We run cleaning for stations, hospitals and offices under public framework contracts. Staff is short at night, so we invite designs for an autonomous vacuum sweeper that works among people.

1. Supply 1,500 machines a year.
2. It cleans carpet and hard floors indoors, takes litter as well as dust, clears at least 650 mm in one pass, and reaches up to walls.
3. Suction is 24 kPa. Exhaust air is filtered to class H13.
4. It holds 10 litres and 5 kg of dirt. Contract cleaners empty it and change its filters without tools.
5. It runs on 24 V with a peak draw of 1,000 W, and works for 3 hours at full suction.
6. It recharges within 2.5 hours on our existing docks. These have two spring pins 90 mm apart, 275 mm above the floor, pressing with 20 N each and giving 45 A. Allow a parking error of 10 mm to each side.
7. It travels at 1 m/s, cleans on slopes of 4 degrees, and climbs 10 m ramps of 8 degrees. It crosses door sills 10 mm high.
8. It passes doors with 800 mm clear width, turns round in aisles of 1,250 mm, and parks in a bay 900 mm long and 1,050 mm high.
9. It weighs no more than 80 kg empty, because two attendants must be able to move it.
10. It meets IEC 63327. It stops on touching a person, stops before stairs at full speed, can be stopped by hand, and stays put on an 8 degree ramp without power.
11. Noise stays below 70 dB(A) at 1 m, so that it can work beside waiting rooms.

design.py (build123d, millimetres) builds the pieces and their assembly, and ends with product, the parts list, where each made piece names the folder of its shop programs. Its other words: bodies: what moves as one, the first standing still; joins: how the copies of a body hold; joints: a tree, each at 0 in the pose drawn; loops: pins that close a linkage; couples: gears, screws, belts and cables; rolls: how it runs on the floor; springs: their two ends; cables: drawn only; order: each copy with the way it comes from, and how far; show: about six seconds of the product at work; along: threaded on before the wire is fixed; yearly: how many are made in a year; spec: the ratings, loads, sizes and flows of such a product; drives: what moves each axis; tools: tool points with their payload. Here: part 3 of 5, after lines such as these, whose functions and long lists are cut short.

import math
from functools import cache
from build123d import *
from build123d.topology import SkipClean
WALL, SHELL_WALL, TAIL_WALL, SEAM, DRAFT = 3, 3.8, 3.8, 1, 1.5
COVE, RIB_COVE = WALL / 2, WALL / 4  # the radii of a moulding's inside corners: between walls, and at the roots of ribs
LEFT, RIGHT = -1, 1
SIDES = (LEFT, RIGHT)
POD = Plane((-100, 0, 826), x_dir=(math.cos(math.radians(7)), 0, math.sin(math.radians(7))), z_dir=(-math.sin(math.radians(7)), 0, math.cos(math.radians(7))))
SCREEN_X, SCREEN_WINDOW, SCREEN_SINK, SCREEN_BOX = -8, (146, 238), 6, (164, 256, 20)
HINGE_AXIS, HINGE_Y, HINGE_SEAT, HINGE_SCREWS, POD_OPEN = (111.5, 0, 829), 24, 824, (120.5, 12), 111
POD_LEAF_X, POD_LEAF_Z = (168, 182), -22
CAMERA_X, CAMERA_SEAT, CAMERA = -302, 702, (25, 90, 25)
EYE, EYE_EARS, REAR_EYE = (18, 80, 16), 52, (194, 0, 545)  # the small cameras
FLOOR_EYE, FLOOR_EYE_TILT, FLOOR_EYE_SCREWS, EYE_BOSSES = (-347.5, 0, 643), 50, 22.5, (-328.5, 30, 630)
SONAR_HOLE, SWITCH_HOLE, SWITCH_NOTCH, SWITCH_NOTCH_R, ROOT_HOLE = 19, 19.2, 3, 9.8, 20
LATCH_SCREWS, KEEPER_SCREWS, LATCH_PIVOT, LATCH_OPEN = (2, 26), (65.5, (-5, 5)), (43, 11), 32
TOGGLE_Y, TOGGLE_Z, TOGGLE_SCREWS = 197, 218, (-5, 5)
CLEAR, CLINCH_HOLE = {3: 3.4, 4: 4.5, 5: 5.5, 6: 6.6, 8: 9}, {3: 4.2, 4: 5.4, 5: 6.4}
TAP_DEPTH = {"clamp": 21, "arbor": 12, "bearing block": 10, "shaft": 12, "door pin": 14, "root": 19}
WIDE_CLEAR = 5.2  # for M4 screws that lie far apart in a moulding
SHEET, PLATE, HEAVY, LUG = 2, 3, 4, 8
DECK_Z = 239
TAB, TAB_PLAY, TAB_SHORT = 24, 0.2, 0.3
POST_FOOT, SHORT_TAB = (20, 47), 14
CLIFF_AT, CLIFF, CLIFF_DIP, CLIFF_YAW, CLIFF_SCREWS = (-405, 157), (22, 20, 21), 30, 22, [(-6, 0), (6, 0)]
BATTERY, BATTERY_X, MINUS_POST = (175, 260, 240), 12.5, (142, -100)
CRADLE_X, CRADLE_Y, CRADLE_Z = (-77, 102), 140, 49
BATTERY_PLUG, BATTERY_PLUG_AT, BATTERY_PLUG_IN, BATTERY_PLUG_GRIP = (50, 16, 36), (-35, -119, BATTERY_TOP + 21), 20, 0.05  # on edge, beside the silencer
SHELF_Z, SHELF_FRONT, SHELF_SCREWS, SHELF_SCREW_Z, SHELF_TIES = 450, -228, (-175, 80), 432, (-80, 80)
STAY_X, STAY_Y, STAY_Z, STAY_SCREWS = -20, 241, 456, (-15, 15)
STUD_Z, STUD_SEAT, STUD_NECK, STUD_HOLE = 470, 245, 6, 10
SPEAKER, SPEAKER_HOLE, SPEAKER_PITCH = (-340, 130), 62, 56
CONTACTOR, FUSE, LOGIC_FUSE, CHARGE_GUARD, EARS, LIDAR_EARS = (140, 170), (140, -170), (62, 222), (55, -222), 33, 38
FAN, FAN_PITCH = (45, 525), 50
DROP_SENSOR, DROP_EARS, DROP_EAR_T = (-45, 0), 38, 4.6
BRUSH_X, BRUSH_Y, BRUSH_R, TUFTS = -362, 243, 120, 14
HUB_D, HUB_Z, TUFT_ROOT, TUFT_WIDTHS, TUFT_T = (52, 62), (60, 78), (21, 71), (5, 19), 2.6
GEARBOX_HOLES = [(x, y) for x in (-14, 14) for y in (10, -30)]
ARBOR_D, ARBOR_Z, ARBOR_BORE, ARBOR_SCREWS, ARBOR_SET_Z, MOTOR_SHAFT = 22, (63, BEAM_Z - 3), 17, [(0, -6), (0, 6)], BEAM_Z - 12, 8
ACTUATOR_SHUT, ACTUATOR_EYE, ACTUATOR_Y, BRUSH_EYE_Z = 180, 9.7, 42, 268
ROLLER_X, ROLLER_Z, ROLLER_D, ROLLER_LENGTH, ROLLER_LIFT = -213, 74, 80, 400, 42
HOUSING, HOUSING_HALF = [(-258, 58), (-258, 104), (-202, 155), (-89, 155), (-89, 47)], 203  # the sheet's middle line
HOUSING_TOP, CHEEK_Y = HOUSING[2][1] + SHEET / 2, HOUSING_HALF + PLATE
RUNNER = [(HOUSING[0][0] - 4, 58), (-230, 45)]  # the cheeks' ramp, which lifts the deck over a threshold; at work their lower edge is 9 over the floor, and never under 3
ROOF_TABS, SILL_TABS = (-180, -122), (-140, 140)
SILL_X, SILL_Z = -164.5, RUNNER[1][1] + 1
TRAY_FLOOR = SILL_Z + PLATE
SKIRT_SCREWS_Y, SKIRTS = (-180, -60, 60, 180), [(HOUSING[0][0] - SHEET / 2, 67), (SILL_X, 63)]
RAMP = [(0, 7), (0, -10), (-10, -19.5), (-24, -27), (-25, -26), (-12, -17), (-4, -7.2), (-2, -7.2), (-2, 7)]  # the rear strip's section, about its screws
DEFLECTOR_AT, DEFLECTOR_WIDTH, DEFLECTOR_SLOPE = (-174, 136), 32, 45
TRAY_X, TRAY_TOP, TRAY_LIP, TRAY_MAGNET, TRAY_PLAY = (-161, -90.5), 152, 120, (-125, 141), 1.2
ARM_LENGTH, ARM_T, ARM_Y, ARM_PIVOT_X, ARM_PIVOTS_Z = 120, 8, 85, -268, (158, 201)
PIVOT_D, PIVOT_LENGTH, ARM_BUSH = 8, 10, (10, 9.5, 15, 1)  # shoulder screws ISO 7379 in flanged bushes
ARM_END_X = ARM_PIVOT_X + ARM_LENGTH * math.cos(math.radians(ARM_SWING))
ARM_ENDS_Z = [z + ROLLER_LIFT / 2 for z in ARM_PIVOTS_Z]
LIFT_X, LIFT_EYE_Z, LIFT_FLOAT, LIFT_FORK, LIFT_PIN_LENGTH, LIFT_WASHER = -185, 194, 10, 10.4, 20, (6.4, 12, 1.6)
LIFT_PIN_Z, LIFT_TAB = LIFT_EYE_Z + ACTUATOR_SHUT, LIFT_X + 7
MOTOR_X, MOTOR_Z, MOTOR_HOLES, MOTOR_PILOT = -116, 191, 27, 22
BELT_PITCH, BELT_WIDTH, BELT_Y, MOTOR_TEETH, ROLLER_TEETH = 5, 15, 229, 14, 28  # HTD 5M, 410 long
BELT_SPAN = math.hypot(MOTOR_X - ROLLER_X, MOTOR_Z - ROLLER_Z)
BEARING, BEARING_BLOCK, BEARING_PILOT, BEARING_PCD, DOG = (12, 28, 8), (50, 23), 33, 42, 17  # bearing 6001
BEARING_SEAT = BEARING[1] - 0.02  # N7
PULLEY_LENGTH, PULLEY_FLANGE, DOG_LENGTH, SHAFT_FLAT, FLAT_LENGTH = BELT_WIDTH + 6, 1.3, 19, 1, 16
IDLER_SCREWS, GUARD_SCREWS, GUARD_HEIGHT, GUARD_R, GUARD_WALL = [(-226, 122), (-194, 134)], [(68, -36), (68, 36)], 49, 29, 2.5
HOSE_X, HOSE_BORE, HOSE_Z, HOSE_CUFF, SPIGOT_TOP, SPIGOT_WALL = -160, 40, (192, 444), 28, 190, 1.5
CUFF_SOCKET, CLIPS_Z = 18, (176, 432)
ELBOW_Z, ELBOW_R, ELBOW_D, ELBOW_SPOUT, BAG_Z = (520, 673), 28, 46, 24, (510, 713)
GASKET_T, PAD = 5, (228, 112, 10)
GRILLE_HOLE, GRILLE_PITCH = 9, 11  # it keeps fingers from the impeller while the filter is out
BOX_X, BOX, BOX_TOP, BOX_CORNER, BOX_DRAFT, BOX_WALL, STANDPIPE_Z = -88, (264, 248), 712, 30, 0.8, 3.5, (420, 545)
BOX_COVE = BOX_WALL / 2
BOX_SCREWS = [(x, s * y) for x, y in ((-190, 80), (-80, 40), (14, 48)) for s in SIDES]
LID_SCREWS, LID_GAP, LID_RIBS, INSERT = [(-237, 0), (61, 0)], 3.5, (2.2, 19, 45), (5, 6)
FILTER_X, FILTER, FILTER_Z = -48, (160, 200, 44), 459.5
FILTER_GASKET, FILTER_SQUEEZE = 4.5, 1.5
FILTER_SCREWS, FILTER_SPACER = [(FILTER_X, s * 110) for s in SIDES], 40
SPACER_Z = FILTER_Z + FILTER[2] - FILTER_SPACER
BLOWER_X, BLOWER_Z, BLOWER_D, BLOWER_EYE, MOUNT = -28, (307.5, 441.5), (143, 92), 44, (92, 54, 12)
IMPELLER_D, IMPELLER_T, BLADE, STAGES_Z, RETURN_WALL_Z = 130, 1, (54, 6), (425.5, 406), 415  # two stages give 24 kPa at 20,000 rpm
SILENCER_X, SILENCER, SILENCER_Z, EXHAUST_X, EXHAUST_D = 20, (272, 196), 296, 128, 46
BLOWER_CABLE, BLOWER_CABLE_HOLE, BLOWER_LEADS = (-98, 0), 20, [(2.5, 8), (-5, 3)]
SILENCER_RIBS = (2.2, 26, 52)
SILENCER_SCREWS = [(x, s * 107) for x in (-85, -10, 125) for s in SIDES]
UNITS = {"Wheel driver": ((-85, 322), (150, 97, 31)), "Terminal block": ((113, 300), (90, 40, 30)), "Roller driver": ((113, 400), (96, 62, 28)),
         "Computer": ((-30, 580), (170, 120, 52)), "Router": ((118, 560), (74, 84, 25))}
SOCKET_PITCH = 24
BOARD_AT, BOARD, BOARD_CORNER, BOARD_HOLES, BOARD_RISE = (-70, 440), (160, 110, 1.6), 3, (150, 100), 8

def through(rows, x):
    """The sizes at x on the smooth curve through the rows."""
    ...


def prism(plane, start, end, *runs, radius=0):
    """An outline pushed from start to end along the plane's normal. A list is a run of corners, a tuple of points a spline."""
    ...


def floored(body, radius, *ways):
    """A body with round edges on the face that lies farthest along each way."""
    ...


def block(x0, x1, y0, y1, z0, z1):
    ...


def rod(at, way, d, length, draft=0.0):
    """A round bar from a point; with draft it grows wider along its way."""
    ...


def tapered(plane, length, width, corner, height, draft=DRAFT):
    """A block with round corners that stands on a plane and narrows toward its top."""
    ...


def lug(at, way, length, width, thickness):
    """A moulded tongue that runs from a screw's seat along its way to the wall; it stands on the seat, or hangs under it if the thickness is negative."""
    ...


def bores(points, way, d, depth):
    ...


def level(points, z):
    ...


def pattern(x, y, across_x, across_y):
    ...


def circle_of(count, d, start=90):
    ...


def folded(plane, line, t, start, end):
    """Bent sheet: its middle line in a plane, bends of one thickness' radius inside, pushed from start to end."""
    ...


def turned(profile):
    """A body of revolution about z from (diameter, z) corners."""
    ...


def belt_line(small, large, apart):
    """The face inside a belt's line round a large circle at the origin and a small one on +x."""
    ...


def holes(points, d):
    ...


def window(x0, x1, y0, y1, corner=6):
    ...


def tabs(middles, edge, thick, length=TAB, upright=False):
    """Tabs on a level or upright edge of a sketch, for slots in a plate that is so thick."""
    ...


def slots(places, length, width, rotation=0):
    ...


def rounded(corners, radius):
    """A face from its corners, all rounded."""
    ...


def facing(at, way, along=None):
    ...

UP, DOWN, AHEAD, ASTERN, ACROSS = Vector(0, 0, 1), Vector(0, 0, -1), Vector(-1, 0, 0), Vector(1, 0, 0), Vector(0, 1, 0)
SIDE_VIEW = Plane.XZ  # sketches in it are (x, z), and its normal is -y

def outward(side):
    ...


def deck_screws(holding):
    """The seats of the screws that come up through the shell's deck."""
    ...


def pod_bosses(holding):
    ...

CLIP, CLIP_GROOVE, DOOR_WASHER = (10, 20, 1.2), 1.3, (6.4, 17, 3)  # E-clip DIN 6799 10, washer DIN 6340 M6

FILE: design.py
def make_gearbox():
    """A worm gearmotor, standing on its mounting face."""
    with BuildPart() as case:
        with BuildSketch():
            with Locations((0, -11)):
                RectangleRounded(40, 58, 4)
        extrude(amount=36)
        add(rod((0, -40, 18), -ACROSS, 31, 57))
        add([turned([(0, 0), (MOTOR_SHAFT + 0.1, 0), (MOTOR_SHAFT + 0.1, 13.9), (28, 13.9), (28, 22.1), (0, 22.1)])] + bores(level(GEARBOX_HOLES, 0), UP, 4, 9), mode=Mode.SUBTRACT)
    return case.part


def make_gearbox_shaft():
    with BuildPart() as shaft:
        add(turned([(0, -22), (MOTOR_SHAFT - 1, -22), (MOTOR_SHAFT, -21.5), (MOTOR_SHAFT, 14), (27, 14), (27, 22), (0, 22)]))
        add(block(MOTOR_SHAFT / 2 - 1, 5, -5, 5, -22, -9), mode=Mode.SUBTRACT)
    return shaft.part


def make_arbor():
    low, high = ARBOR_Z
    with BuildPart() as arbor:
        add(turned([(0, low), (ARBOR_D - 1.6, low), (ARBOR_D, low + 0.8), (ARBOR_D, high - 0.5), (ARBOR_D - 1, high), (0, high)]))
        add([rod((0, 0, high), DOWN, MOTOR_SHAFT + 0.03, ARBOR_BORE), rod((0, 0, ARBOR_SET_Z), ASTERN, 4, ARBOR_D)] + bores(level(ARBOR_SCREWS, low), UP, 4, TAP_DEPTH["arbor"]), mode=Mode.SUBTRACT)
    return arbor.part


@cache
def make_bristles():
    """Tufts that fan out from the ring they are set in."""
    (r, z), (root, tip), strands = TUFT_ROOT, TUFT_WIDTHS, 5
    run = Vector(BRUSH_R - r, 0, TUFT_T / 2 - z)
    pitch = (tip - 2) / (strands - 1)
    ends = [(run.length, -tip / 2 + k * pitch) for k in range(strands)]
    comb = [p for u, v in ends for p in ((u, v), (u, v + 2), (run.length * 0.42, (v + 1 + pitch / 2) * 0.56))][:-1]
    tuft = prism(Plane((r, 0, z), x_dir=run, z_dir=run.cross(Vector(0, 1, 0))), -TUFT_T / 2, TUFT_T / 2, [(0, -root / 2), *comb, (0, root / 2)])
    with BuildPart() as bristles:
        add(turned([(2 * r - 5, z - 4), (2 * r + 4, z - 4), (2 * r + 4, z + 3), (2 * r - 5, z + 3)]))
        with PolarLocations(0, TUFTS):
            add(tuft)
    return bristles.part


def make_brush_hub():
    low, high = HUB_Z
    with BuildPart() as hub:
        add(turned([(0, low), (HUB_D[0], low), (HUB_D[1], high - 3), (HUB_D[1], high), (ARBOR_D + 0.1, high), (ARBOR_D + 0.1, ARBOR_Z[0]), (0, ARBOR_Z[0])]))
        add([make_bristles()] + bores(level(ARBOR_SCREWS, low), UP, CLEAR[4], 3), mode=Mode.SUBTRACT)
    return hub.part


def actuator_eye(z, toward):
    with BuildPart() as eye:
        with BuildSketch(SIDE_VIEW):
            with Locations((0, z + toward * 12)):
                SlotCenterToCenter(24, 16, rotation=90)
            holes([(0, z)], PIVOT_D + 0.1)
        extrude(amount=ACTUATOR_EYE / 2, both=True)
    return eye.part


def make_actuator_case(stroke):
    """A tubular screw actuator, hanging from its upper eye."""
    with BuildPart() as case:
        add(turned([(0, -14), (30, -14), (30, -148), (26, -152), (18.1, -152), (18.1, -86 - stroke), (22.2, -86 - stroke), (22.2, -80), (0, -80)]))
        add(actuator_eye(0, -1))
    return case.part


def make_actuator_rod():
    with BuildPart() as piston:
        add(turned([(0, -80), (22, -80), (22, -86), (18, -86), (18, 24 - ACTUATOR_SHUT), (0, 24 - ACTUATOR_SHUT)]))
        add(actuator_eye(-ACTUATOR_SHUT, 1))
    return piston.part


def make_rope_eye():
    with BuildPart() as eye:
        add(turned([(0, -HEAVY), (4, -HEAVY), (4, 0), (10, 0), (10, 3.5), (0, 3.5)]))
        with Locations((0, 0, 9)):
            Torus(5.5, 1.6, rotation=(90, 0, 0))
    return eye.part


# ---------------------------------------------------------------- roller deck
BELT = Plane((ROLLER_X, 0, ROLLER_Z), x_dir=(MOTOR_X - ROLLER_X, 0, MOTOR_Z - ROLLER_Z), z_dir=ACROSS)


def on_belt(points, y):
    """Places from their distances along and across the belt."""
    return [BELT.from_local_coords((u, v, y)) for u, v in points]


def skirt_screws(x, z):
    return [Vector(x, y, z) for y in SKIRT_SCREWS_Y]


def make_housing():
    with BuildPart() as housing:
        add(folded(SIDE_VIEW, HOUSING, SHEET, -HOUSING_HALF, HOUSING_HALF))
        with BuildSketch(Plane.XY.offset(HOUSING_TOP)):
            for side in SIDES:
                tabs(ROOF_TABS, side * HOUSING_HALF, PLATE, SHORT_TAB)
        extrude(amount=-SHEET)
        pockets = [(ARM_END_X, s * (ARM_Y - LUG / 2), TAB, LUG) for s in SIDES] + [(LIFT_TAB, ACTUATOR_Y + s * (LIFT_FORK + HEAVY) / 2, SHORT_TAB, HEAVY) for s in SIDES]
        for x, y, length, width in pockets:
            with Locations((x, y, HOUSING[2][1])):
                Box(length + TAB_PLAY, width + TAB_PLAY, SHEET, mode=Mode.SUBTRACT)
        with Locations([(HOUSING[-1][0], y, SILL_Z + PLATE / 2) for y in SILL_TABS]):
            Box(SHEET, TAB + TAB_PLAY, PLATE + TAB_PLAY, mode=Mode.SUBTRACT)
        add(bores(skirt_screws(*SKIRTS[0]), ASTERN, CLINCH_HOLE[3], SHEET) + [rod((HOSE_X, 0, HOUSING_TOP), DOWN, HOSE_BORE - 2 * SPIGOT_WALL, SHEET)], mode=Mode.SUBTRACT)
    return housing.part


def make_sill():
    """The floor that the tray slides on; its upstand carries the ramp strip."""
    x, z, rear = SILL_X + PLATE / 2, SILL_Z + PLATE / 2, HOUSING[-1][0] - SHEET / 2
    with BuildPart() as sill:
        add(folded(SIDE_VIEW, [(x, SKIRTS[1][1] + 7), (x, z), (rear, z)], PLATE, -HOUSING_HALF, HOUSING_HALF))
        with BuildSketch(Plane.XY.offset(SILL_Z)):
            tabs(SILL_TABS, rear, SHEET, upright=True)
        extrude(amount=PLATE)
        add(bores(skirt_screws(*SKIRTS[1]), ASTERN, 3, PLATE), mode=Mode.SUBTRACT)
    return sill.part


def make_deflector():
    """The roller throws litter up the ramp strip and the tray's wall; this strip turns it back into the tray and keeps it out of the hose."""
    with BuildPart() as deflector:
        with BuildSketch():
            Rectangle(DEFLECTOR_WIDTH, 2 * HOUSING_HALF)
            for side in SIDES:
                tabs([0], side * HOUSING_HALF, PLATE, SHORT_TAB)
        extrude(amount=SHEET / 2, both=True)
    return deflector.part


def bearing_place(side):
    """The inner face of a bearing block; z points outward."""
    return facing((ROLLER_X, side * (HOUSING_HALF + PLATE * (side == LEFT)), ROLLER_Z), outward(side), UP)


def bearing_screws(side):
    return [(bearing_place(side) * Pos(u, v)).position for u, v in circle_of(3, BEARING_PCD, 0)]


def side_view(points):
    return [(p.X, p.Z) for p in points]


def motor_screws(y):
    return on_belt(pattern(BELT_SPAN, 0, MOTOR_HOLES, MOTOR_HOLES), y)


def make_cheek(side):
    """The left cheek lets roller and tray out; the right one carries the motor, on slots that tension the belt."""
    front, rear, low = RUNNER[0][0], HOUSING[-1][0] + 2.5, RUNNER[1][1]
    top = [(rear, HOUSING_TOP + 6), (HOUSING[2][0] - 2, HOUSING_TOP + 6)] if side == LEFT else [(rear, MOTOR_Z + 30), (MOTOR_X - 25, MOTOR_Z + 30), (HOUSING[2][0] - 6, HOUSING_TOP + 7)]
    with BuildPart() as cheek:
        with BuildSketch(SIDE_VIEW.offset(-side * HOUSING_HALF)):
            add(rounded([*RUNNER, (rear, low), *top, (front, HOUSING[1][1] + 2)], 4))
            slots([(x, HOUSING[2][1]) for x in ROOF_TABS], SHORT_TAB, SHEET)
            slots([DEFLECTOR_AT], SHORT_TAB, SHEET, DEFLECTOR_SLOPE)
            if side == LEFT:
                holes([(ROLLER_X, ROLLER_Z)], ROLLER_D + 1)
                window(*TRAY_X, TRAY_FLOOR, HOUSING_TOP - SHEET, 1)
                holes(IDLER_SCREWS, CLINCH_HOLE[5])
            else:
                holes([(ROLLER_X, ROLLER_Z)], BEARING_PILOT + 0.3)
                holes(side_view(bearing_screws(side)), CLEAR[4])
                holes(side_view(on_belt(GUARD_SCREWS, 0)), 3)
                for places, length, d in ((motor_screws(0), 3, CLEAR[4]), (on_belt([(BELT_SPAN, 0)], 0), 3, MOTOR_PILOT + 0.4), (on_belt([(BELT_SPAN + 30, 0)], 0), 60, MOTOR_SHAFT + 1)):
                    with Locations(side_view(places)):
                        SlotCenterToCenter(length, d, rotation=math.degrees(math.atan2(BELT.x_dir.Z, BELT.x_dir.X)), mode=Mode.SUBTRACT)
        extrude(amount=-side * PLATE)
    return cheek.part


def make_idler_plate():
    """Its front edge passes the lip of the open door."""
    front, rear, low, top = ROLLER_X - ROLLER_D / 2 - 1, ROLLER_X + ROLLER_D / 2 + 6, RUNNER[1][1], IDLER_SCREWS[1][1] + 11
    with BuildPart() as plate:
        with BuildSketch(SIDE_VIEW.offset(CHEEK_Y)):
            add(rounded([(front, *through(RUNNER, front)), RUNNER[1], (rear, low), (rear, top), (ROLLER_X - 12, top), (front, HOUSING[1][1] + 2)], 6))
            holes([(ROLLER_X, ROLLER_Z)], BEARING_PILOT + 0.3)
            holes(side_view(bearing_screws(LEFT)), CLEAR[4])
            holes(IDLER_SCREWS, CLEAR[5])
        extrude(amount=PLATE)
    return plate.part


def make_deck_lug():
    with BuildPart() as plate:
        with BuildSketch(SIDE_VIEW):
            add(rounded([(ARM_END_X - 26, HOUSING_TOP), (ARM_END_X + 26, HOUSING_TOP), (ARM_END_X + 9, ARM_ENDS_Z[1] + 10), (ARM_END_X - 9, ARM_ENDS_Z[1] + 10)], 2))
            tabs([ARM_END_X], HOUSING_TOP, SHEET)
            holes([(ARM_END_X, z) for z in ARM_ENDS_Z], 6)
        extrude(amount=LUG)
    return plate.part


def make_lift_lug():
    """The deck hangs from the top of its slot, and rides up in it over a sill in the floor."""
    with BuildPart() as plate:
        with BuildSketch(SIDE_VIEW):
            add(rounded([(LIFT_X - 10, HOUSING_TOP), (LIFT_X + 24, HOUSING_TOP), (LIFT_X + 10, LIFT_EYE_Z + 10), (LIFT_X - 10, LIFT_EYE_Z + 10)], 2))
            tabs([LIFT_TAB], HOUSING_TOP, SHEET, SHORT_TAB)
            with Locations((LIFT_X, LIFT_EYE_Z - LIFT_FLOAT / 2)):
                SlotCenterToCenter(LIFT_FLOAT, PIVOT_D + 0.3, rotation=90, mode=Mode.SUBTRACT)
        extrude(amount=HEAVY)
    return plate.part


def make_hose_spigot():
    with BuildPart() as spigot:
        with BuildSketch():
            Circle(HOSE_BORE / 2)
            Circle(HOSE_BORE / 2 - SPIGOT_WALL, mode=Mode.SUBTRACT)
        extrude(amount=SPIGOT_TOP - HOUSING_TOP)
    return spigot.part


def skirt_strip(top, bottom):
    with BuildPart() as band:
        with BuildSketch(Plane.YZ):
            with Locations((0, (top + bottom) / 2)):
                RectangleRounded(2 * HOUSING_HALF - 2, top - bottom, 1)
            holes([(y, 0) for y in SKIRT_SCREWS_Y], CLEAR[3])
        extrude(amount=-SHEET)
    return band.part


def make_sealing_strip():
    return skirt_strip(7, -21)


def make_ramp_strip():
    """Its lip reaches the floor under the roller and leads the litter up; the clamp bar lies flush in its rebate."""
    with BuildPart() as ramp:
        with BuildSketch(SIDE_VIEW):
            Polygon(*RAMP[::-1], align=None)
        extrude(amount=HOUSING_HALF - 1, both=True)
        add(bores(skirt_screws(0, 0), AHEAD, CLEAR[3], SHEET), mode=Mode.SUBTRACT)
    return ramp.part


def make_clamp_bar():
    return skirt_strip(7, -7)


def make_arm():
    with BuildPart() as arm:
        with BuildSketch():
            with Locations((ARM_LENGTH / 2, 0)):
                SlotCenterToCenter(ARM_LENGTH, 22)
            holes([(0, 0), (ARM_LENGTH, 0)], ARM_BUSH[0])
        extrude(amount=ARM_T / 2, both=True)
    return arm.part


def make_arm_bush():
    d, length, flange_d, flange = ARM_BUSH
    with BuildPart() as bush:
        add(turned([(PIVOT_D + 0.06, 0), (flange_d, 0), (flange_d, flange), (d, flange), (d, length - 0.4), (d - 0.8, length), (PIVOT_D + 0.06, length)]))
    return bush.part


def make_bearing_block():
    """Two bearings against a shoulder; a spacer as wide as the shoulder carries the shaft screw's pull between their inner rings. Its pilot enters the cheek."""
    (d, length), bore, width = BEARING_BLOCK, BEARING_SEAT, BEARING[2]
    with BuildPart() as seat_block:
        add(turned([(bore + 0.8, 0), (BEARING_PILOT - 0.8, 0), (BEARING_PILOT, 0.4), (BEARING_PILOT, PLATE), (d, PLATE), (d, length - 0.6), (d - 1.2, length), (bore + 0.8, length), (bore, length - 0.4),
                    (bore, length - width), (bore - 4, length - width), (bore - 4, width), (bore, width), (bore, 0.4)]))
        add(bores(level(circle_of(3, BEARING_PCD, 0), PLATE), UP, 4, TAP_DEPTH["bearing block"]), mode=Mode.SUBTRACT)
    return seat_block.part


def shaft_length(driven):
    return BEARING_BLOCK[1] + PULLEY_LENGTH * driven - 0.3


def make_roller_shaft(driven):
    """Its hexagon enters the roller; the driven one is longer and has a flat for the pulley's set screw."""
    d, end = BEARING[0], shaft_length(driven)
    with BuildPart() as shaft:
        with BuildSketch(Plane.XY.offset(-DOG_LENGTH)):
            RegularPolygon(DOG / 2, 6, major_radius=False)
        extrude(amount=DOG_LENGTH + end)
        add(turned([(0, -DOG_LENGTH), (DOG - 1, -DOG_LENGTH), (DOG + 3, 2 - DOG_LENGTH), (DOG + 3, -2), (DOG - 1, -2), (DOG - 1, 0), (d, 0), (d, end - 0.6), (d - 1.2, end), (0, end)]), mode=Mode.INTERSECT)
        add(rod((0, 0, end), DOWN, 5, TAP_DEPTH["shaft"]), mode=Mode.SUBTRACT)
        if driven:
            add(block(d / 2 - SHAFT_FLAT, d, -d, d, end - FLAT_LENGTH, end), mode=Mode.SUBTRACT)
    return shaft.part


def make_roller():
    """Rings of bristles on a core with a hexagon socket in each end; it lies loose on the two dogs."""
    half, core, pitch = ROLLER_LENGTH / 2, 42, 12.5
    tufts = [p for k in range(round(ROLLER_LENGTH / pitch)) for z in [(k + 0.5) * pitch - half] for p in ((core, z - 2.5), (ROLLER_D, z - 4.5), (ROLLER_D, z + 4.5), (core, z + 2.5))]
    with BuildPart() as roller:
        add(turned([(0, -half), (core, -half), *tufts, (core, half), (0, half)]))
        for k, offset in ((1, 0), (-1, PLATE)):
            with BuildSketch(Plane.XY.offset(k * (HOUSING_HALF + offset - DOG_LENGTH - 0.4))):
                RegularPolygon(DOG / 2 + 0.15, 6, major_radius=False)
            extrude(amount=k * DOG_LENGTH, mode=Mode.SUBTRACT)
    return roller.part


def pulley_radius(teeth):
    return round(teeth * BELT_PITCH / math.pi / 2 - 0.57, 2)


def make_pulley(teeth, bore, flange=0.0):
    """Only the motor's pulley has flanges: the belt is hooked over it, and slides on to the roller's from the side."""
    r, hub = pulley_radius(teeth), 1.5
    near, far = hub + flange, PULLEY_LENGTH - hub - flange
    with BuildPart() as pulley:
        add(turned([(bore, 0), (16, 0), (16, near), (2 * r, near), (2 * r, far), (16, far), (16, PULLEY_LENGTH), (bore, PULLEY_LENGTH)]))
        if flange:
            add([turned([(16, z), (2 * r + 5, z), (2 * r + 5, z + flange), (16, z + flange)]) for z in (hub, far)])
        add(bores(level(circle_of(teeth, 2 * r - 1.2, 180 / teeth), near), UP, 3.2, far - near), mode=Mode.SUBTRACT)
        add(rod((0, 0, PULLEY_LENGTH / 2), ASTERN, 4, r + 1), mode=Mode.SUBTRACT)
    return pulley.part


def make_belt():
    small, large = pulley_radius(MOTOR_TEETH), pulley_radius(ROLLER_TEETH)
    with BuildPart() as belt:
        with BuildSketch():
            add(belt_line(small + 1.8, large + 1.8, BELT_SPAN))
            add(belt_line(small, large, BELT_SPAN), mode=Mode.SUBTRACT)
        extrude(amount=BELT_WIDTH)
    return belt.part


def make_motor_stator():
    with BuildPart() as stator:
        add(turned([(0, -98), (54, -98), (58, -96), (58, 0), (MOTOR_PILOT, 0), (MOTOR_PILOT, 2), (MOTOR_SHAFT + 0.1, 2), (MOTOR_SHAFT + 0.1, -13.9), (29, -13.9), (29, -78.1), (0, -78.1)]))
        add(bores(level(pattern(0, 0, MOTOR_HOLES, MOTOR_HOLES), 0), DOWN, 4, 9), mode=Mode.SUBTRACT)
    return stator.part


def make_motor_rotor():
    end = BELT_Y + BELT_WIDTH + 2 - HOUSING_HALF
    with BuildPart() as rotor:
        add(turned([(0, -78), (28, -78), (28, -14), (MOTOR_SHAFT, -14), (MOTOR_SHAFT, end - 0.5), (MOTOR_SHAFT - 1, end), (0, end)]))
        add(block(MOTOR_SHAFT / 2 - 0.5, 5, -5, 5, end - 18, end), mode=Mode.SUBTRACT)
    return rotor.part


def guard_body(inset):
    body = extrude(belt_line(GUARD_R - inset, GUARD_R - inset, BELT_SPAN), GUARD_HEIGHT - inset, dir=UP, taper=1, mode=Mode.PRIVATE)
    return floored(body.solid(), COVE + GUARD_WALL - inset, UP)


def make_belt_guard():
    with BuildPart() as guard:
        with BuildSketch():
            with Locations((GUARD_SCREWS[0][0], 0)):
                SlotCenterToCenter(2 * GUARD_SCREWS[1][1], 14, rotation=90)
            holes(GUARD_SCREWS, CLEAR[3])
        extrude(amount=WALL)
        add(guard_body(0))
        fillet(guard.edges(Select.NEW).filter_by_position(Axis.Z, WALL - 0.1, WALL + 0.1), COVE)
        add(guard_body(GUARD_WALL), mode=Mode.SUBTRACT)
    return guard.part


TRAY_WALL, TRAY_DRAFT, TRAY_TAB, MAGNET_SEAT = 2.5, 0.6, 14, 11.8


def tray_body(inset=0.0):
    """It has play on both sides of its window, and narrows toward its floor, clear of the sill's bend."""
    plane = Plane((sum(TRAY_X) / 2, (HOUSING_HALF - CHEEK_Y) / 2, TRAY_TOP))
    return tapered(plane, TRAY_X[1] - TRAY_X[0] - 2 * (TRAY_PLAY + inset), HOUSING_HALF + CHEEK_Y - 2 * inset, 6 - inset, TRAY_FLOOR + inset - TRAY_TOP, TRAY_DRAFT)


def tray_mouth():
    """Where the roller throws litter in, over the front wall's lip."""
    return prism(Plane.YZ, TRAY_X[0] - 10, sum(TRAY_X) / 2, [(-192, TRAY_LIP), (189, TRAY_LIP), (194, TRAY_TOP + 1), (-197, TRAY_TOP + 1)])


def make_tray(drilled=True):
    middle = sum(TRAY_X) / 2
    with BuildPart() as tray:
        add(tray_body())
        add(lug((middle, -CHEEK_Y - TRAY_TAB, TRAY_TOP), ACROSS, TRAY_TAB + 1.5, 36, -TRAY_WALL))
        add(tray_body(TRAY_WALL), mode=Mode.SUBTRACT)
        add(tray_mouth(), mode=Mode.SUBTRACT)
        if drilled:
            add(rod((TRAY_MAGNET[0], HOUSING_HALF, TRAY_MAGNET[1]), -ACROSS, MAGNET_SEAT, 4), mode=Mode.SUBTRACT)
    return tray.part


def make_tray_magnet():
    """It goes into the tray's end from inside, so that its pull on the cheek seats its flange."""
    with BuildPart() as magnet:
        add(turned([(0, 0), (11.4, 0), (12, 0.3), (12, TRAY_WALL + 0.2), (15, TRAY_WALL + 0.2), (15, TRAY_WALL + 1.7), (0, TRAY_WALL + 1.7)]))
    return magnet.part


# ---------------------------------------------------------------- air path


def make_hose():
    """A stretch hose with a wire in its wall. Its plain upper end is clamped on the standpipe, its lower one is bonded into its cuff."""
    length, count, first = HOSE_Z[1] - HOSE_Z[0], 20, CUFF_SOCKET + 2
    pitch = (length - HOSE_CUFF - first) / count
    ribs = [p for k in range(count) for p in ((HOSE_BORE + 3, first + k * pitch), (HOSE_BORE + 7, first + (k + 0.5) * pitch))]
    with BuildPart() as hose:
        add(turned([(HOSE_BORE, 0), (HOSE_BORE + 3, 0), *ribs, (HOSE_BORE + 3, length - HOSE_CUFF), (HOSE_BORE + 3, length), (HOSE_BORE, length)]))
    return hose.part


def make_hose_cuff():
    """Its socket holds the hose; its neck is clamped on the deck's spigot."""
    neck, socket = HOSE_BORE - 0.3, HOSE_BORE + 3
    with BuildPart() as cuff:
        add(turned([(neck, -HOSE_CUFF), (socket, -HOSE_CUFF), (socket, -7), (socket + 5, -3), (socket + 5, CUFF_SOCKET), (socket, CUFF_SOCKET), (socket, 0), (neck, 0)]))
    return cuff.part

def make_elbow():
    """It stands on the standpipe and blows into the top of the bag, so that no dirt runs back."""
    low, high = ELBOW_Z
    with BuildPart() as elbow:
        with BuildLine(SIDE_VIEW) as path:
            FilletPolyline((HOSE_X, low), (HOSE_X, high), (HOSE_X + ELBOW_R + ELBOW_SPOUT, high), radius=ELBOW_R)
        with BuildSketch(Plane((HOSE_X, 0, low))):
            Circle(ELBOW_D / 2)
            Circle((HOSE_BORE - 0.2) / 2, mode=Mode.SUBTRACT)
        sweep(path=path.line)
    return elbow.part


def make_hose_clip():
    with BuildPart() as clip:
        Cylinder(HOSE_BORE / 2 + 2.2, 9)
        with Locations((HOSE_BORE / 2 + 4.5, 0)):
            Box(7, 16, 9)
        Hole(HOSE_BORE / 2 + 1.35)
    return clip.part


def box_body(inset=0.0):
    body = tapered(Plane((BOX_X, 0, SHELF_Z + inset)), BOX[0] - 2 * inset, BOX[1] - 2 * inset, BOX_CORNER - inset, BOX_TOP - SHELF_Z - inset, -BOX_DRAFT)
    return floored(body, BOX_COVE + BOX_WALL - inset, DOWN)


BOX_FLARE = round((BOX_TOP - SHELF_Z) * math.tan(math.radians(BOX_DRAFT)), 1)


def box_mouth(grow, mode=Mode.ADD):
    grow += BOX_FLARE
    with Locations((BOX_X, 0)):
        RectangleRounded(BOX[0] + 2 * grow, BOX[1] + 2 * grow, BOX_CORNER + grow, mode=mode)


def lid_ears():
    with Locations((BOX_X, 0)):
        SlotCenterToCenter(LID_SCREWS[1][0] - LID_SCREWS[0][0], 13)


def make_bag_box():
    """The standpipe leads from the hose to the elbow; the filter sits on the frame round the blower's inlet. The inserts in its floor are blind, so no screw passes its wall."""
    floor, (low, high), frame = SHELF_Z + BOX_WALL, STANDPIPE_Z, Plane((FILTER_X, 0, SHELF_Z + 1))
    with BuildPart() as box:
        add(box_body())
        with BuildSketch(Plane.XY.offset(BOX_TOP)):
            box_mouth(6)
            lid_ears()
        extrude(amount=-WALL)
        fillet(box.faces().filter_by(Plane.XY).sort_by(Axis.Z)[1].inner_wires()[0].edges(), BOX_COVE)
        add([rod(p, DOWN, 11, 9, -1) for p in level(LID_SCREWS, BOX_TOP)])
        add(box_body(BOX_WALL), mode=Mode.SUBTRACT)
        add(tapered(frame, FILTER[0] - 4, FILTER[1] - 4, 8, FILTER_Z - SHELF_Z - 1, 1).cut(tapered(frame, FILTER[0] - 10, FILTER[1] - 10, 5, 20, -1)))
        fillet(box.edges(Select.NEW), COVE)
        posts = pattern(FILTER_X, 0, FILTER[0] + 4.8, FILTER[1] - 60) + pattern(FILTER_X, 0, FILTER[0] - 100, FILTER[1] + 4.8)
        add([rod(p, DOWN, 4, FILTER_Z + 6 - SHELF_Z - 1, 0.7) for p in level(posts, FILTER_Z + 6)])
        with Locations((HOSE_X, 0, 0)):
            add(turned([(0, low), (HOSE_BORE - 0.3, low), (HOSE_BORE + 0.3, SHELF_Z), (HOSE_BORE + 1.8, floor), (HOSE_BORE, high), (0, high)]))
            fillet([e for e in box.edges(Select.LAST).filter_by(GeomType.CIRCLE) if low < e.center().Z < high], BOX_COVE)
            add(turned([(0, low), (HOSE_BORE - 4, low), (HOSE_BORE - 6.3, high), (0, high)]), mode=Mode.SUBTRACT)
        grille = [rod((BLOWER_X + x, y, SHELF_Z), UP, GRILLE_HOLE, BOX_WALL, 1) for x, y in circle_of(12, 4 * GRILLE_PITCH, 15) + circle_of(6, 2 * GRILLE_PITCH) + [(0, 0)]]
        add([rod(p, DOWN, 10, 7, 1) for p in level(BOX_SCREWS, SHELF_Z + 9.5)] + [rod(p, DOWN, 10, 11, 1) for p in level(FILTER_SCREWS, SPACER_Z)])
        dimples = [rod(p, UP, 6, 1, -10) for p in level(SILENCER_SCREWS, SHELF_Z)]  # room for the tips of the silencer's screws
        add(grille + dimples + bores(level(BOX_SCREWS, SHELF_Z), UP, INSERT[0], 7), mode=Mode.SUBTRACT)
        add(bores(level(LID_SCREWS, BOX_TOP), DOWN, INSERT[0], 9) + bores(level(FILTER_SCREWS, SPACER_Z), DOWN, INSERT[0], 10), mode=Mode.SUBTRACT)
    return box.part


def make_lid_gasket():
    with BuildPart() as gasket:
        with BuildSketch(Plane.XY.offset(BOX_TOP)):
            box_mouth(5.5)
            box_mouth(-2.5, Mode.SUBTRACT)
        extrude(amount=GASKET_T)
    return gasket.part


def make_box_lid():
    """Its ribs carry the vacuum."""
    under, (thick, high, pitch) = BOX_TOP + LID_GAP, LID_RIBS
    rim_size = [size + 2 * (BOX_FLARE - BOX_WALL) - 1 for size in BOX]
    with BuildPart() as lid:
        with BuildSketch(Plane.XY.offset(under)):
            box_mouth(6)
            lid_ears()
        extrude(amount=WALL)
        plane = Plane((BOX_X, 0, under))
        add(tapered(plane, *rim_size, BOX_CORNER, -10, 2).cut(tapered(plane, rim_size[0] - 4.6, rim_size[1] - 4.6, BOX_CORNER - 2.3, -10, -1)))
        for offset in [(k - 2) * pitch for k in range(5)]:
            add([tapered(Plane((BOX_X + offset, 0, under + WALL)), thick, BOX[1], 0, high, 0.7), tapered(Plane((BOX_X, offset, under + WALL)), BOX[0], thick, 0, high, 0.7)])
        add([rod(p, UP, 10, LID_GAP, 1) for p in level(LID_SCREWS, BOX_TOP)])
        add(bores(level(LID_SCREWS, BOX_TOP), UP, WIDE_CLEAR, 10), mode=Mode.SUBTRACT)
    return lid.part


def make_bag():
    """It lies round the elbow. Its collar is high on its front; it is pushed on the spout outside the box, and its flap shuts when it is pulled off."""
    (low, high), fleece, collar = BAG_Z, 1.5, Vector(HOSE_X + ELBOW_R + 1, 0, ELBOW_Z[1])
    with BuildPart() as bag:
        for inset, mode in ((0, Mode.ADD), (fleece, Mode.SUBTRACT)):
            with BuildSketch(Plane.XY.offset(low + inset)):
                with Locations((BOX_X, 0)):
                    RectangleRounded(BOX[0] - 8 - 2 * inset, BOX[1] - 8 - 2 * inset, 28 - inset)
                with Locations((collar.X + inset, 0)):
                    Rectangle(BOX[0], ELBOW_D + 6 + 2 * inset, align=(Align.MAX, Align.CENTER), mode=Mode.SUBTRACT)
            extrude(amount=high - low - 2 * inset, mode=mode)
        add(rod(collar, ASTERN, 66, 6))
        add(rod(collar, ASTERN, ELBOW_D - 0.4, 6), mode=Mode.SUBTRACT)
    return bag.part


def make_filter():
    foot = FILTER_GASKET - FILTER_SQUEEZE
    with BuildPart() as cartridge:
        add(block(-FILTER[0] / 2, FILTER[0] / 2, -FILTER[1] / 2, FILTER[1] / 2, foot, FILTER[2]))
        with BuildSketch(SIDE_VIEW):
            for z in (foot, FILTER[2]):
                with Locations((0, z)), GridLocations(12, 1, 12, 1):
                    Polygon((-5, 0), (0, -14), (5, 0), (0, 14), align=None)
        extrude(amount=FILTER[1] / 2 - 8, both=True, mode=Mode.SUBTRACT)
    return cartridge.part


def make_filter_gasket():
    with BuildPart() as gasket:
        with BuildSketch(Plane.XY.offset(-FILTER_SQUEEZE)):
            RectangleRounded(FILTER[0], FILTER[1], 8)
            RectangleRounded(FILTER[0] - 14, FILTER[1] - 14, 3, mode=Mode.SUBTRACT)
        extrude(amount=FILTER_GASKET)
    return gasket.part


def make_filter_spacer():
    with BuildPart() as spacer:
        with BuildSketch():
            RegularPolygon(3.5, 6, major_radius=False)
        extrude(amount=FILTER_SPACER)
        add(rod((0, 0, 0), DOWN, 4, INSERT[1]))
        add(rod((0, 0, FILTER_SPACER), DOWN, 4, 10), mode=Mode.SUBTRACT)
    return spacer.part


def make_filter_frame():
    """It holds the filter on its gasket, and its bars keep the bag off the pleats."""
    with BuildPart() as frame:
        with BuildSketch(Plane.XY.offset(FILTER_Z + FILTER[2])):
            with Locations((FILTER_X, 0)):
                RectangleRounded(*FILTER[:2], 6)
                SlotCenterToCenter(2 * FILTER_SCREWS[1][1], 16, rotation=90)
                with GridLocations(36, 1, 4, 1):
                    RectangleRounded(30, FILTER[1] - 22, 6, mode=Mode.SUBTRACT)
            holes(FILTER_SCREWS, CLEAR[4])
        extrude(amount=SHEET)
    return frame.part


def make_blower_case():
    """Only the air that it draws cools its motor: when bag or hose are blocked, its driver cuts out at 75 C on the case."""
    (low, high), (fan, motor) = BLOWER_Z, BLOWER_D
    with BuildPart() as case:
        add(turned([(0, low), (motor, low), (motor, high - 56), (fan, high - 48), (fan, high - 5), (fan - 10, high), (BLOWER_EYE, high), (BLOWER_EYE, high - 3), (fan - 4, high - 6), (fan - 4, high - 46),
                    (motor - 4, high - 54), (motor - 4, low + 4), (66, low + 4), (66, high - 52), (10.1, high - 52), (10.1, low + 62.1), (30, low + 62.1), (30, low + 11.9), (0, low + 11.9)]))
        add(turned([(BLOWER_EYE, RETURN_WALL_Z), (fan, RETURN_WALL_Z), (fan, RETURN_WALL_Z + IMPELLER_T), (BLOWER_EYE, RETURN_WALL_Z + IMPELLER_T)]))
        add([rod((x, y, low + 24), (x, y, 0), 28, 13) for x, y in circle_of(6, 68)], mode=Mode.SUBTRACT)
    return case.part


def make_impeller():
    """Two wheels on the motor's shaft, one on each side of the case's return wall."""
    low = BLOWER_Z[0]
    with BuildPart() as impeller:
        add(turned([(0, low + 12), (29, low + 12), (29, low + 62), (10, low + 62), (10, STAGES_Z[0]), (0, STAGES_Z[0])]))
        add([rod((0, 0, z), UP, IMPELLER_D, IMPELLER_T) for z in STAGES_Z])
        with Locations([(0, 0, z + IMPELLER_T + BLADE[1] / 2) for z in STAGES_Z]), PolarLocations(42, 9):
            Box(BLADE[0], IMPELLER_T, BLADE[1], rotation=(0, 0, -45))
    return impeller.part


def make_blower_mount():
    """A ring of closed-cell EPDM foam, squeezed by 30%; the upper one seals the blower's eye to the bag box."""
    with BuildPart() as mount:
        with BuildSketch():
            Circle(MOUNT[0] / 2)
            Circle(MOUNT[1] / 2, mode=Mode.SUBTRACT)
        extrude(amount=MOUNT[2])
    return mount.part


SILENCER_TOP, SILENCER_DRAFT, EXHAUST_FOOT = SHELF_Z - PLATE, 1, DECK_Z - 2


def silencer_body(inset=0.0):
    body = tapered(Plane((SILENCER_X, 0, SILENCER_Z + inset)), SILENCER[0] - 2 * inset, SILENCER[1] - 2 * inset, 20 - inset, SILENCER_TOP - SILENCER_Z - inset, -SILENCER_DRAFT)
    return floored(body, COVE + WALL - inset, DOWN)


def make_silencer():
    floor, (thick, high, apart) = SILENCER_Z + WALL, SILENCER_RIBS
    with BuildPart() as tub:
        add(silencer_body())
        with BuildSketch(Plane.XY.offset(SILENCER_TOP)):
            with Locations([(x, 0) for x, y in SILENCER_SCREWS if y > 0]):
                SlotCenterToCenter(2 * SILENCER_SCREWS[1][1], 16, rotation=90)
            holes(SILENCER_SCREWS, CLEAR[3] + 0.4)
        extrude(amount=-WALL)
        add(silencer_body(WALL), mode=Mode.SUBTRACT)
        with Locations((BLOWER_X, 0, 0)):
            add(turned([(MOUNT[0] + 0.4, floor), (MOUNT[0] + 5.2, floor), (MOUNT[0] + 4.6, floor + 8), (MOUNT[0] + 1, floor + 8)]))
        fillet(tub.edges(Select.LAST).filter_by_position(Axis.Z, floor - 0.1, floor + 0.1), RIB_COVE)
        add([tapered(Plane((BLOWER_X + s * apart, 0, floor)), thick, SILENCER[1] - WALL, 0, high, 0.7) for s in SIDES])
        fillet(tub.edges(Select.LAST).filter_by_position(Axis.Z, floor - 0.1, floor + 0.1).group_by(Edge.length)[-1], RIB_COVE)
        add(rod((EXHAUST_X + 1, 0, EXHAUST_FOOT), UP, EXHAUST_D - 1.5, SILENCER_Z + COVE - EXHAUST_FOOT, 0.8))
        fillet(tub.edges(Select.NEW), COVE)
        add(rod((EXHAUST_X + 1, 0, EXHAUST_FOOT), UP, EXHAUST_D - 6.5, floor - EXHAUST_FOOT, 0.8), mode=Mode.SUBTRACT)
        add(rod((*BLOWER_CABLE, SILENCER_Z), UP, BLOWER_CABLE_HOLE, WALL), mode=Mode.SUBTRACT)
    return tub.part


def make_foam_pad():
    with BuildPart() as pad:
        with BuildSketch():
            RectangleRounded(*PAD[:2], 5)
        extrude(amount=PAD[2])
    return pad.part


# ---------------------------------------------------------------- bought electrics and fittings
ON_BASE, UNDER = (Align.CENTER, Align.CENTER, Align.MIN), (Align.CENTER, Align.CENTER, Align.MAX)


def eared(length, width, height, ears, thick=3, hole=CLEAR[4], corner=3):
    """A case on its mounting face, with an ear at each end."""
    with BuildPart() as case:
        with BuildSketch():
            RectangleRounded(length, width, corner)
        extrude(amount=height)
        with BuildSketch():
            RectangleRounded(2 * ears + 10, min(width - 2 * corner, 40), 3)
            holes([(-ears, 0), (ears, 0)], hole)
        extrude(amount=thick)
    return case.part


def make_battery():
    """Its poles and its CAN line end in one keyed socket on its top."""
    (length, wide, high), mouth = BATTERY_PLUG, Vector(BATTERY_PLUG_AT) - Vector(BATTERY_X, 0, CRADLE_Z)
    with BuildPart() as battery:
        with BuildSketch():
            RectangleRounded(*BATTERY[:2], 6)
        extrude(amount=BATTERY[2])
        with Locations(mouth + ASTERN * BATTERY_PLUG_IN):
            Box(BATTERY_PLUG_IN + 12, wide + 6, high + 6, align=(Align.MAX, Align.CENTER, Align.CENTER))
        add(Pos(mouth) * make_battery_plug(-BATTERY_PLUG_GRIP), mode=Mode.SUBTRACT)
    return battery.part


@cache
def make_battery_plug(grow=0.0):
    """Its two chamfers key it."""
    length, wide, high = BATTERY_PLUG
    with BuildPart() as body:
        Box(length, wide + grow, high + grow, align=(Align.MIN, Align.CENTER, Align.CENTER))
        chamfer(body.edges().filter_by(Axis.X).group_by(Axis.Z)[-1], 4)
    return body.part


def make_minus_post():
    with BuildPart() as post:
        add(turned([(0, -3.5), (4, -3.5), (4, 0), (24, 0), (20, 22), (10, 22), (10, 36), (0, 36)]))
    return post.part


def make_cliff_sensor():
    """It hangs under its face; the window is in its sloping front."""
    (length, wide, high), slope = CLIFF, Vector(math.sin(math.radians(CLIFF_DIP)), 0, math.cos(math.radians(CLIFF_DIP))) * 10
    corner = Vector(length / 2 - slope.X, 0, -high)
    with BuildPart() as sensor:
        add(prism(SIDE_VIEW, -wide / 2, wide / 2, [(-length / 2, 0), (-length / 2, -high), *side_view([corner, corner + slope]), (length / 2, 0)]))
        add(bores(level(CLIFF_SCREWS, 0), DOWN, 3, 7) + [rod(corner + slope / 2 + ACROSS * y, slope.cross(ACROSS), 5, 0.8) for y in (-4, 4)], mode=Mode.SUBTRACT)
    return sensor.part


def make_unit(name):
    """A controller on the rack: cooling ribs on its face, sockets in its upper and lower edges."""
    across_y, high, deep = UNITS[name][1]
    count = int(across_y / 13)
    with BuildPart() as unit:
        add(eared(across_y, high, deep, across_y / 2 + 5, 2))
        with Locations((0, 0, deep)), GridLocations(SOCKET_PITCH / 2, 1, count, 1):
            Box(7, high, 5, align=UNDER, mode=Mode.SUBTRACT)
        with Locations((0, 0, deep / 2 - 2)), GridLocations(SOCKET_PITCH, high, count // 2, 2):
            Box(16, 2, 9, mode=Mode.SUBTRACT)
    return unit.part


def make_board():
    with BuildPart() as board:
        with BuildSketch():
            RectangleRounded(*BOARD[:2], BOARD_CORNER)
            holes(pattern(0, 0, *BOARD_HOLES), 3.2)
        extrude(amount=BOARD[2])
    return board.part


def make_lidar():
    """It hangs upside down, with its window in the slot over the bumper."""
    with BuildPart() as lidar:
        add(eared(60, 60, 42, LIDAR_EARS, corner=6))
        add(turned([(0, 0), (56, 0), (56, -14), (55, -14), (53, -48), (48, -52), (0, -52)]))
    return lidar.part


def make_speaker():
    with BuildPart() as speaker:
        with BuildSketch():
            RectangleRounded(SPEAKER_PITCH + 11, SPEAKER_PITCH + 11, 5)
            holes(pattern(0, 0, SPEAKER_PITCH, SPEAKER_PITCH), CLEAR[4])
        extrude(amount=3)
        add(turned([(0, 3), (SPEAKER_HOLE, 3), (36, 18), (45, 18), (45, 30), (0, 30)]))
        add(turned([(0, 0), (SPEAKER_HOLE - 4, 0), (18, 12), (0, 9)]), mode=Mode.SUBTRACT)
    return speaker.part


def make_pressure_switch():
    with BuildPart() as switch:
        add(turned([(0, -3), (4, -3), (4, 0), (28, 0), (28, 16), (14, 16), (14, 24), (0, 24)]))
    return switch.part


def make_contactor():
    with BuildPart() as contactor:
        add(eared(48, 40, 52, EARS))
        with Locations((-13, 0, 52), (13, 0, 52)):
            Cylinder(5, 12, align=ON_BASE)
    return contactor.part


def make_fuse():
    with BuildPart() as holder:
        add(eared(54, 26, 22, EARS))
        with Locations((-17, 0, 22), (17, 0, 22)):
            Cylinder(5, 12, align=ON_BASE)
    return holder.part


def make_charge_guard():
    """Ideal diodes keep the dock's contacts and the socket dead while no charger is on them."""
    with BuildPart() as guard:
        add(eared(54, 40, 30, EARS))
        with Locations((0, 0, 30)), GridLocations(34, 22, 2, 2):
            Cylinder(5, 12, align=ON_BASE)
    return guard.part


def make_drop_sensor():
    return eared(62, 40, 12, DROP_EARS, DROP_EAR_T, CLEAR[3])


def make_fan():
    with BuildPart() as fan:
        with BuildSketch():
            RectangleRounded(FAN_PITCH + 10, FAN_PITCH + 10, 4)
            holes([(0, 0)], 57)
            holes(pattern(0, 0, FAN_PITCH, FAN_PITCH), CLEAR[4])
        extrude(amount=25)
        Cylinder(13, 25, align=ON_BASE)
        with Locations((0, 0, 12.5)), PolarLocations(20.5, 5):
            Box(17.5, 12, 1.5, rotation=(40, 0, 0))
    return fan.part


def make_sonar():
    """Its rubber sleeve is larger than the hole, and its bead catches behind the cover."""
    sleeve = SONAR_HOLE + 0.4
    with BuildPart() as head:
        add(turned([(0, -16), (sleeve - 2, -16), (sleeve, -15), (sleeve, -8), (sleeve + 1.2, -4.6), (sleeve, -4), (sleeve, 0), (23.5, 0), (23.5, 1), (21, 2.6), (16, 2.6), (15, 1.4), (0, 1.4)]))
    return head.part


def make_eye():
    """A small depth camera, looking along z."""
    deep, length, wide = EYE
    with BuildPart() as camera:
        add(eared(length, wide, -deep, EYE_EARS, -2, 3.2))
        add(bores([(x, 0, 0) for x in (-22, 0, 22)], DOWN, 6, 1), mode=Mode.SUBTRACT)
    return camera.part


def make_floor_camera():
    """A depth camera with two tapped holes in its back, looking along z."""
    deep, length, wide = EYE
    with BuildPart() as camera:
        with BuildSketch():
            SlotOverall(length, wide)
        extrude(amount=-deep)
        add(bores([(x, 0, 0) for x in (-22, 0, 22)], DOWN, 6, 1) + bores([(s * FLOOR_EYE_SCREWS, 0, -deep) for s in SIDES], UP, 3, 6), mode=Mode.SUBTRACT)
    return camera.part


def make_front_camera():
    deep, length, high = CAMERA
    with BuildPart() as camera:
        with BuildSketch(Plane.YZ.offset(-deep / 2)):
            with Locations((0, high / 2)):
                SlotOverall(length, high)
        extrude(amount=deep)
        add([rod((-deep / 2, y, high / 2), ASTERN, d, 1.2) for y, d in ((-24, 7), (-12, 9), (4, 10), (22, 9))], mode=Mode.SUBTRACT)
        add(bores([(0, p.Y, 0) for p in deck_screws("camera")], UP, 3, 6), mode=Mode.SUBTRACT)
    return camera.part


def make_screen():
    ears = pod_bosses("screen")
    with BuildPart() as screen:
        with Locations((SCREEN_X, 0, -SCREEN_SINK)):
            Box(*SCREEN_BOX, align=UNDER)
        with BuildSketch(Plane.XY.offset(ears[0].Z)):
            with Locations([(p.X, 0) for p in ears if p.Y > 0]):
                SlotCenterToCenter(2 * ears[1].Y, 12, rotation=90)
            holes(ears, 3.2)
        extrude(amount=-2)
    return screen.part


def make_stop_head():
    """Its M22 neck goes through the floor of the pod's well."""
    with BuildPart() as head:
        add(turned([(0, -16), (22, -16), (22, 0), (30, 0), (30, 20), (39, 22), (40, 23), (40, 29), (36, 31.5), (0, 32)]))
    return head.part


def make_stop_contacts():
    with BuildPart() as contacts:
        Box(30, 40, 42, align=UNDER)
        add(rod((0, 0, 0), DOWN, 22, 14), mode=Mode.SUBTRACT)
    return contacts.part


KEY, LEVER = [(-4, 3), (4, 3), (9, 14), (2, 16)], [(12, 3), (-4, 3), (-22, 14), (-16, 20), (0, 13), (12, 7)]


def make_panel_switch(grip, thick):
    """A rotary switch with a keyed M19 neck; grip is the side view of its key or lever."""
    with BuildPart() as switch:
        add(turned([(0, -24), (17, -24), (17, -12), (19, -12), (19, 0), (24, 0), (24, 2), (20, 5), (0, 5)]))
        add([prism(Plane.YZ, -thick / 2, thick / 2, grip, radius=1), rod((SWITCH_NOTCH_R, 0, 0), DOWN, SWITCH_NOTCH - 0.4, 2.5)])
    return switch.part


def make_panel_nut(d):
    with BuildPart() as nut:
        with BuildSketch():
            RegularPolygon(d / 2 + 1.5, 6, major_radius=False)
            Circle(d / 2, mode=Mode.SUBTRACT)
        extrude(amount=3)
    return nut.part


def make_socket():
    with BuildPart() as socket:
        add(turned([(0, -14), (22, -14), (22, 0), (26.4, 0), (26.4, 3), (16, 3), (16, -8), (0, -8)]))
        add(bores(level(circle_of(3, 8), -8), UP, 2.5, 9))
    return socket.part


def lever_side():
    """A door latch's lever about its pivot: the handle in front, the hook behind."""
    return [(-50, 1), (-50, 4), (-12, 6), (3, 5), (5, -3.5), (12.5, -3.5), (11.5, -6), (-4, -4.5), (-38, -4.5), (-42, 1)]


def make_latch_lever():
    with BuildPart() as lever:
        add(prism(SIDE_VIEW, -8, 8, lever_side()))
        add(rod((0, -9, 0), ACROSS, 4.1, 18), mode=Mode.SUBTRACT)
    return lever.part


def make_latch_base():
    """It stands on the floor of the door's well, under the lever's pivot; its heel stops the opened lever."""
    pivot, floor = LATCH_PIVOT
    with BuildPart() as base:
        add([block(-46, -12, -11, 11, -floor, -4.5), block(-12, 4, -11, 11, -floor, -7)])
        add(prism(SIDE_VIEW, -9, 9, lever_side()).rotate(Axis.Y, LATCH_OPEN), mode=Mode.SUBTRACT)
        add([prism(SIDE_VIEW, s * 8.15, s * 11, [(-14, -floor), (4, -floor), (4, 4), (-6, 4)], radius=2) for s in SIDES] + [rod((0, -11, 0), ACROSS, 4, 22)])
        add(bores([(x - pivot, 0, -floor) for x in LATCH_SCREWS], UP, 3, 5.7), mode=Mode.SUBTRACT)
    return base.part


def make_latch_keeper():
    """It is set on its slots."""
    (pivot, floor), (x, across_z) = LATCH_PIVOT, KEEPER_SCREWS
    with BuildPart() as keeper:
        add(prism(SIDE_VIEW, -10, 10, [(9.5, -3.45), (17, -3.45), (17, -floor), (27.5, -floor), (27.5, -2), (17, -2), (16, -0.5), (9.5, -0.5)]))
        with BuildSketch():
            with Locations([(x - pivot, y) for y in across_z]):
                SlotCenterToCenter(3, CLEAR[3])
        extrude(amount=-floor, mode=Mode.SUBTRACT)
    return keeper.part


def make_toggle():
    """A toggle clamp, shut: its tongue draws a side panel against the bulkhead."""
    with BuildPart() as toggle:
        add([block(-5, 34, -10, 10, 0, 2), prism(SIDE_VIEW, -7, 7, [(8, 2), (33, 2), (33, 2.7), (49, 2.7), (49, 6), (34, 13), (8, 9)]), rod((28, -10, 7), ACROSS, 4, 20)])
        add(bores([(0, y, 0) for y in TOGGLE_SCREWS], UP, CLEAR[3], 2), mode=Mode.SUBTRACT)
    return toggle.part


def make_hinge_base():
    """The fixed leaf of a friction hinge, about its axis."""
    drop, (x, pitch) = HINGE_SEAT - HINGE_AXIS[2], HINGE_SCREWS
    with BuildPart() as leaf:
        add(block(0, x - HINGE_AXIS[0] + 4.5, -19, 19, drop, drop + 2.5))
        add([rod((0, s * 9, 0), outward(s), 11, 10) for s in SIDES])
        add([block(-6, 6, -9, 9, -6, 6)] + bores([(x - HINGE_AXIS[0], k * pitch, drop) for k in (-1, 1)], UP, 3.9, 2.5), mode=Mode.SUBTRACT)
        add(rod((0, -9, 0), ACROSS, 5, 18))
    return leaf.part


def make_hinge_leaf():
    axis = POD.to_local_coords(Vector(HINGE_AXIS))
    with BuildPart() as leaf:
        add([block(POD_LEAF_X[0] - 6 - axis.X, 0, -8.9, 8.9, POD_LEAF_Z - axis.Z - 2, POD_LEAF_Z - axis.Z), rod((0, -8.9, 0), ACROSS, 11, 17.8)])
        add([rod((0, -9, 0), ACROSS, 5.04, 18)] + bores([(x - axis.X, 0, -5) for x in POD_LEAF_X], UP, 3.2, 10), mode=Mode.SUBTRACT)
    return leaf.part


# ---------------------------------------------------------------- standard parts
HEADS = {"ISO4762": {3: (5.5, 3), 4: (7, 4), 5: (8.5, 5), 6: (10, 6), 8: (13, 8)}, "TAPPING": {2.9: (5.5, 2.4), 3.5: (6.6, 2.9)},
         "ISO7380": {3: (5.7, 1.65), 4: (7.6, 2.2), 5: (9.5, 2.75), 6: (10.5, 3.3), 8: (14, 4.4)}, "DIN653": {4: (16, 3.5), 5: (20, 4)}}
SHOULDER_SCREWS = {8: (13, 5.5, 6, 11), 10: (16, 7, 8, 13)}  # ISO 7379: head, its height, thread, its length


def sizes_of(name):
    kind, size = name.split()[:2]
    return kind, *(float(n) for n in size.lstrip("M").split("x"))


@cache
def make_screw(name):
    kind, d, length = sizes_of(name)
    wide, high = HEADS.get(kind, {}).get(d, (d, 0))
    tip = [(0, -length), (0.2 * d, -length), (d, 0.8 * d - length)] if kind == "TAPPING" else [(0, -length), (0.77 * d, -length), (d, 0.12 * d - length)]
    head = {"ISO4026": [], "ISO7380": [(wide, 0), (wide, 0.15 * high), (0.9 * wide, 0.4 * high), (0.55 * wide, high)], "TAPPING": [(wide, 0), (wide, 0.55 * high), (0.68 * wide, high)]}
    with BuildPart() as screw:
        add(turned([*tip, (d, 0), *head.get(kind, [(wide, 0), (wide, 0.9 * high), (wide - 0.2 * high, high)]), (0, high)]))
        if kind != "DIN653":
            with BuildSketch(Plane.XY.offset(high)):
                RegularPolygon(d * (0.45 if kind == "ISO4762" else 0.29), 6)
            extrude(amount=-0.55 * (high or d), mode=Mode.SUBTRACT)
    return screw.part


@cache
def make_shoulder_screw(d, length):
    """Its origin is the end of the shoulder."""
    wide, high, thread, reach = SHOULDER_SCREWS[d]
    with BuildPart() as screw:
        add(turned([(0, -reach), (thread - 1.4, -reach), (thread, 0.7 - reach), (thread, 0), (d - 0.02, 0), (d - 0.02, length), (wide, length), (wide, length + high), (0, length + high)]))
        with BuildSketch(Plane.XY.offset(length + high)):
            RegularPolygon(d / 4, 6, major_radius=False)
        extrude(amount=-0.6 * high, mode=Mode.SUBTRACT)
    return screw.part


@cache
def make_sleeve(bore, d, low, high):
    """Washers, inserts and standoffs."""
    with BuildPart() as sleeve:
        add(turned([(bore, low), (d, low), (d, high), (bore, high)]))
    return sleeve.part


@cache
def make_bearing_ring(outer):
    (bore, d, width), ridge, play = BEARING, 1.5, 0.05 * outer
    race = [(17.7, 0), (17.7, width / 2 - ridge - play), (22 + 2 * play, width / 2 - ridge - play)] if outer else [(17.1, 0), (17.1, width / 2 - ridge), (22, width / 2 - ridge)]
    seat_d = d if outer else bore
    with BuildPart() as bearing_ring:
        add(turned([(seat_d, 0), *race, *((r, width - z) for r, z in race[::-1]), (seat_d, width)]))
    return bearing_ring.part


@cache
def make_clinch_nut(d):
    (wide, high), shank = {3: (6.3, 1.5), 4: (7.9, 2), 5: (8.7, 2)}[d], CLINCH_HOLE[d]
    with BuildPart() as nut:
        add(turned([(d, -0.9), (shank, -0.9), (shank, 0), (wide, 0), (wide, high), (d, high)]))
    return nut.part


def make_lock_nut():
    """ISO 7040 M6."""
    with BuildPart() as nut:
        with BuildSketch():
            RegularPolygon(5, 6, major_radius=False)
        extrude(amount=5.2)
        add(turned([(0, 5.2), (9.4, 5.2), (8, 7), (0, 7)]))
        add(rod((0, 0, 0), UP, 6, 7), mode=Mode.SUBTRACT)
    return nut.part


def make_nut():
    """ISO 4032 M5."""
    with BuildPart() as nut:
        with BuildSketch():
            RegularPolygon(4, 6, major_radius=False)
            Circle(2.5, mode=Mode.SUBTRACT)
        extrude(amount=4.7)
    return nut.part


@cache
def make_grommet(hole, wall, *ways):
    """For a hole in a wall; ways are its bores, as (y, diameter)."""
    with BuildPart() as grommet:
        add(turned([(0, -2), (hole + 4, -2), (hole + 4, 0), (hole, 0), (hole, wall), (hole + 4, wall), (hole + 4, wall + 2), (0, wall + 2)]))
        add([rod((0, y, -2), UP, d, wall + 4) for y, d in ways], mode=Mode.SUBTRACT)
    return grommet.part


def make_ball_stud():
    """Its tapping thread points to -z; its ball passes a grommet."""
    neck, ball = STUD_SEAT - STAY_Y + SHEET + 2, STUD_NECK + 1.4
    with BuildPart() as stud:
        add(turned([(0, -11), (1, -11), (3.5, -9), (3.5, 0), (9, 0), (9, 2), (STUD_NECK, 2), (STUD_NECK, neck), (ball, neck + 1), (ball, neck + 2.5), (3, neck + 6), (0, neck + 6)]))
    return stud.part


def make_clip():
    groove, wide, thick = CLIP
    with BuildPart() as clip:
        with BuildSketch():
            Circle(wide / 2)
            Circle(groove / 2, mode=Mode.SUBTRACT)
            Rectangle(wide, 0.83 * groove, align=(Align.MIN, Align.CENTER), mode=Mode.SUBTRACT)
        extrude(amount=thick)
    return clip.part


# ---------------------------------------------------------------- where things stand; of a pair, the left one is the first


def driven(points, way):
    """Screws whose heads bear at these points and whose shanks point that way."""
    return [facing(p, -Vector(way)) for p in points]


def within(place, points, z, way=DOWN):
    return [place * seat_of for seat_of in driven(level(points, z), way)]


def each_side(places):
    return [place for side in SIDES for place in places(side)]
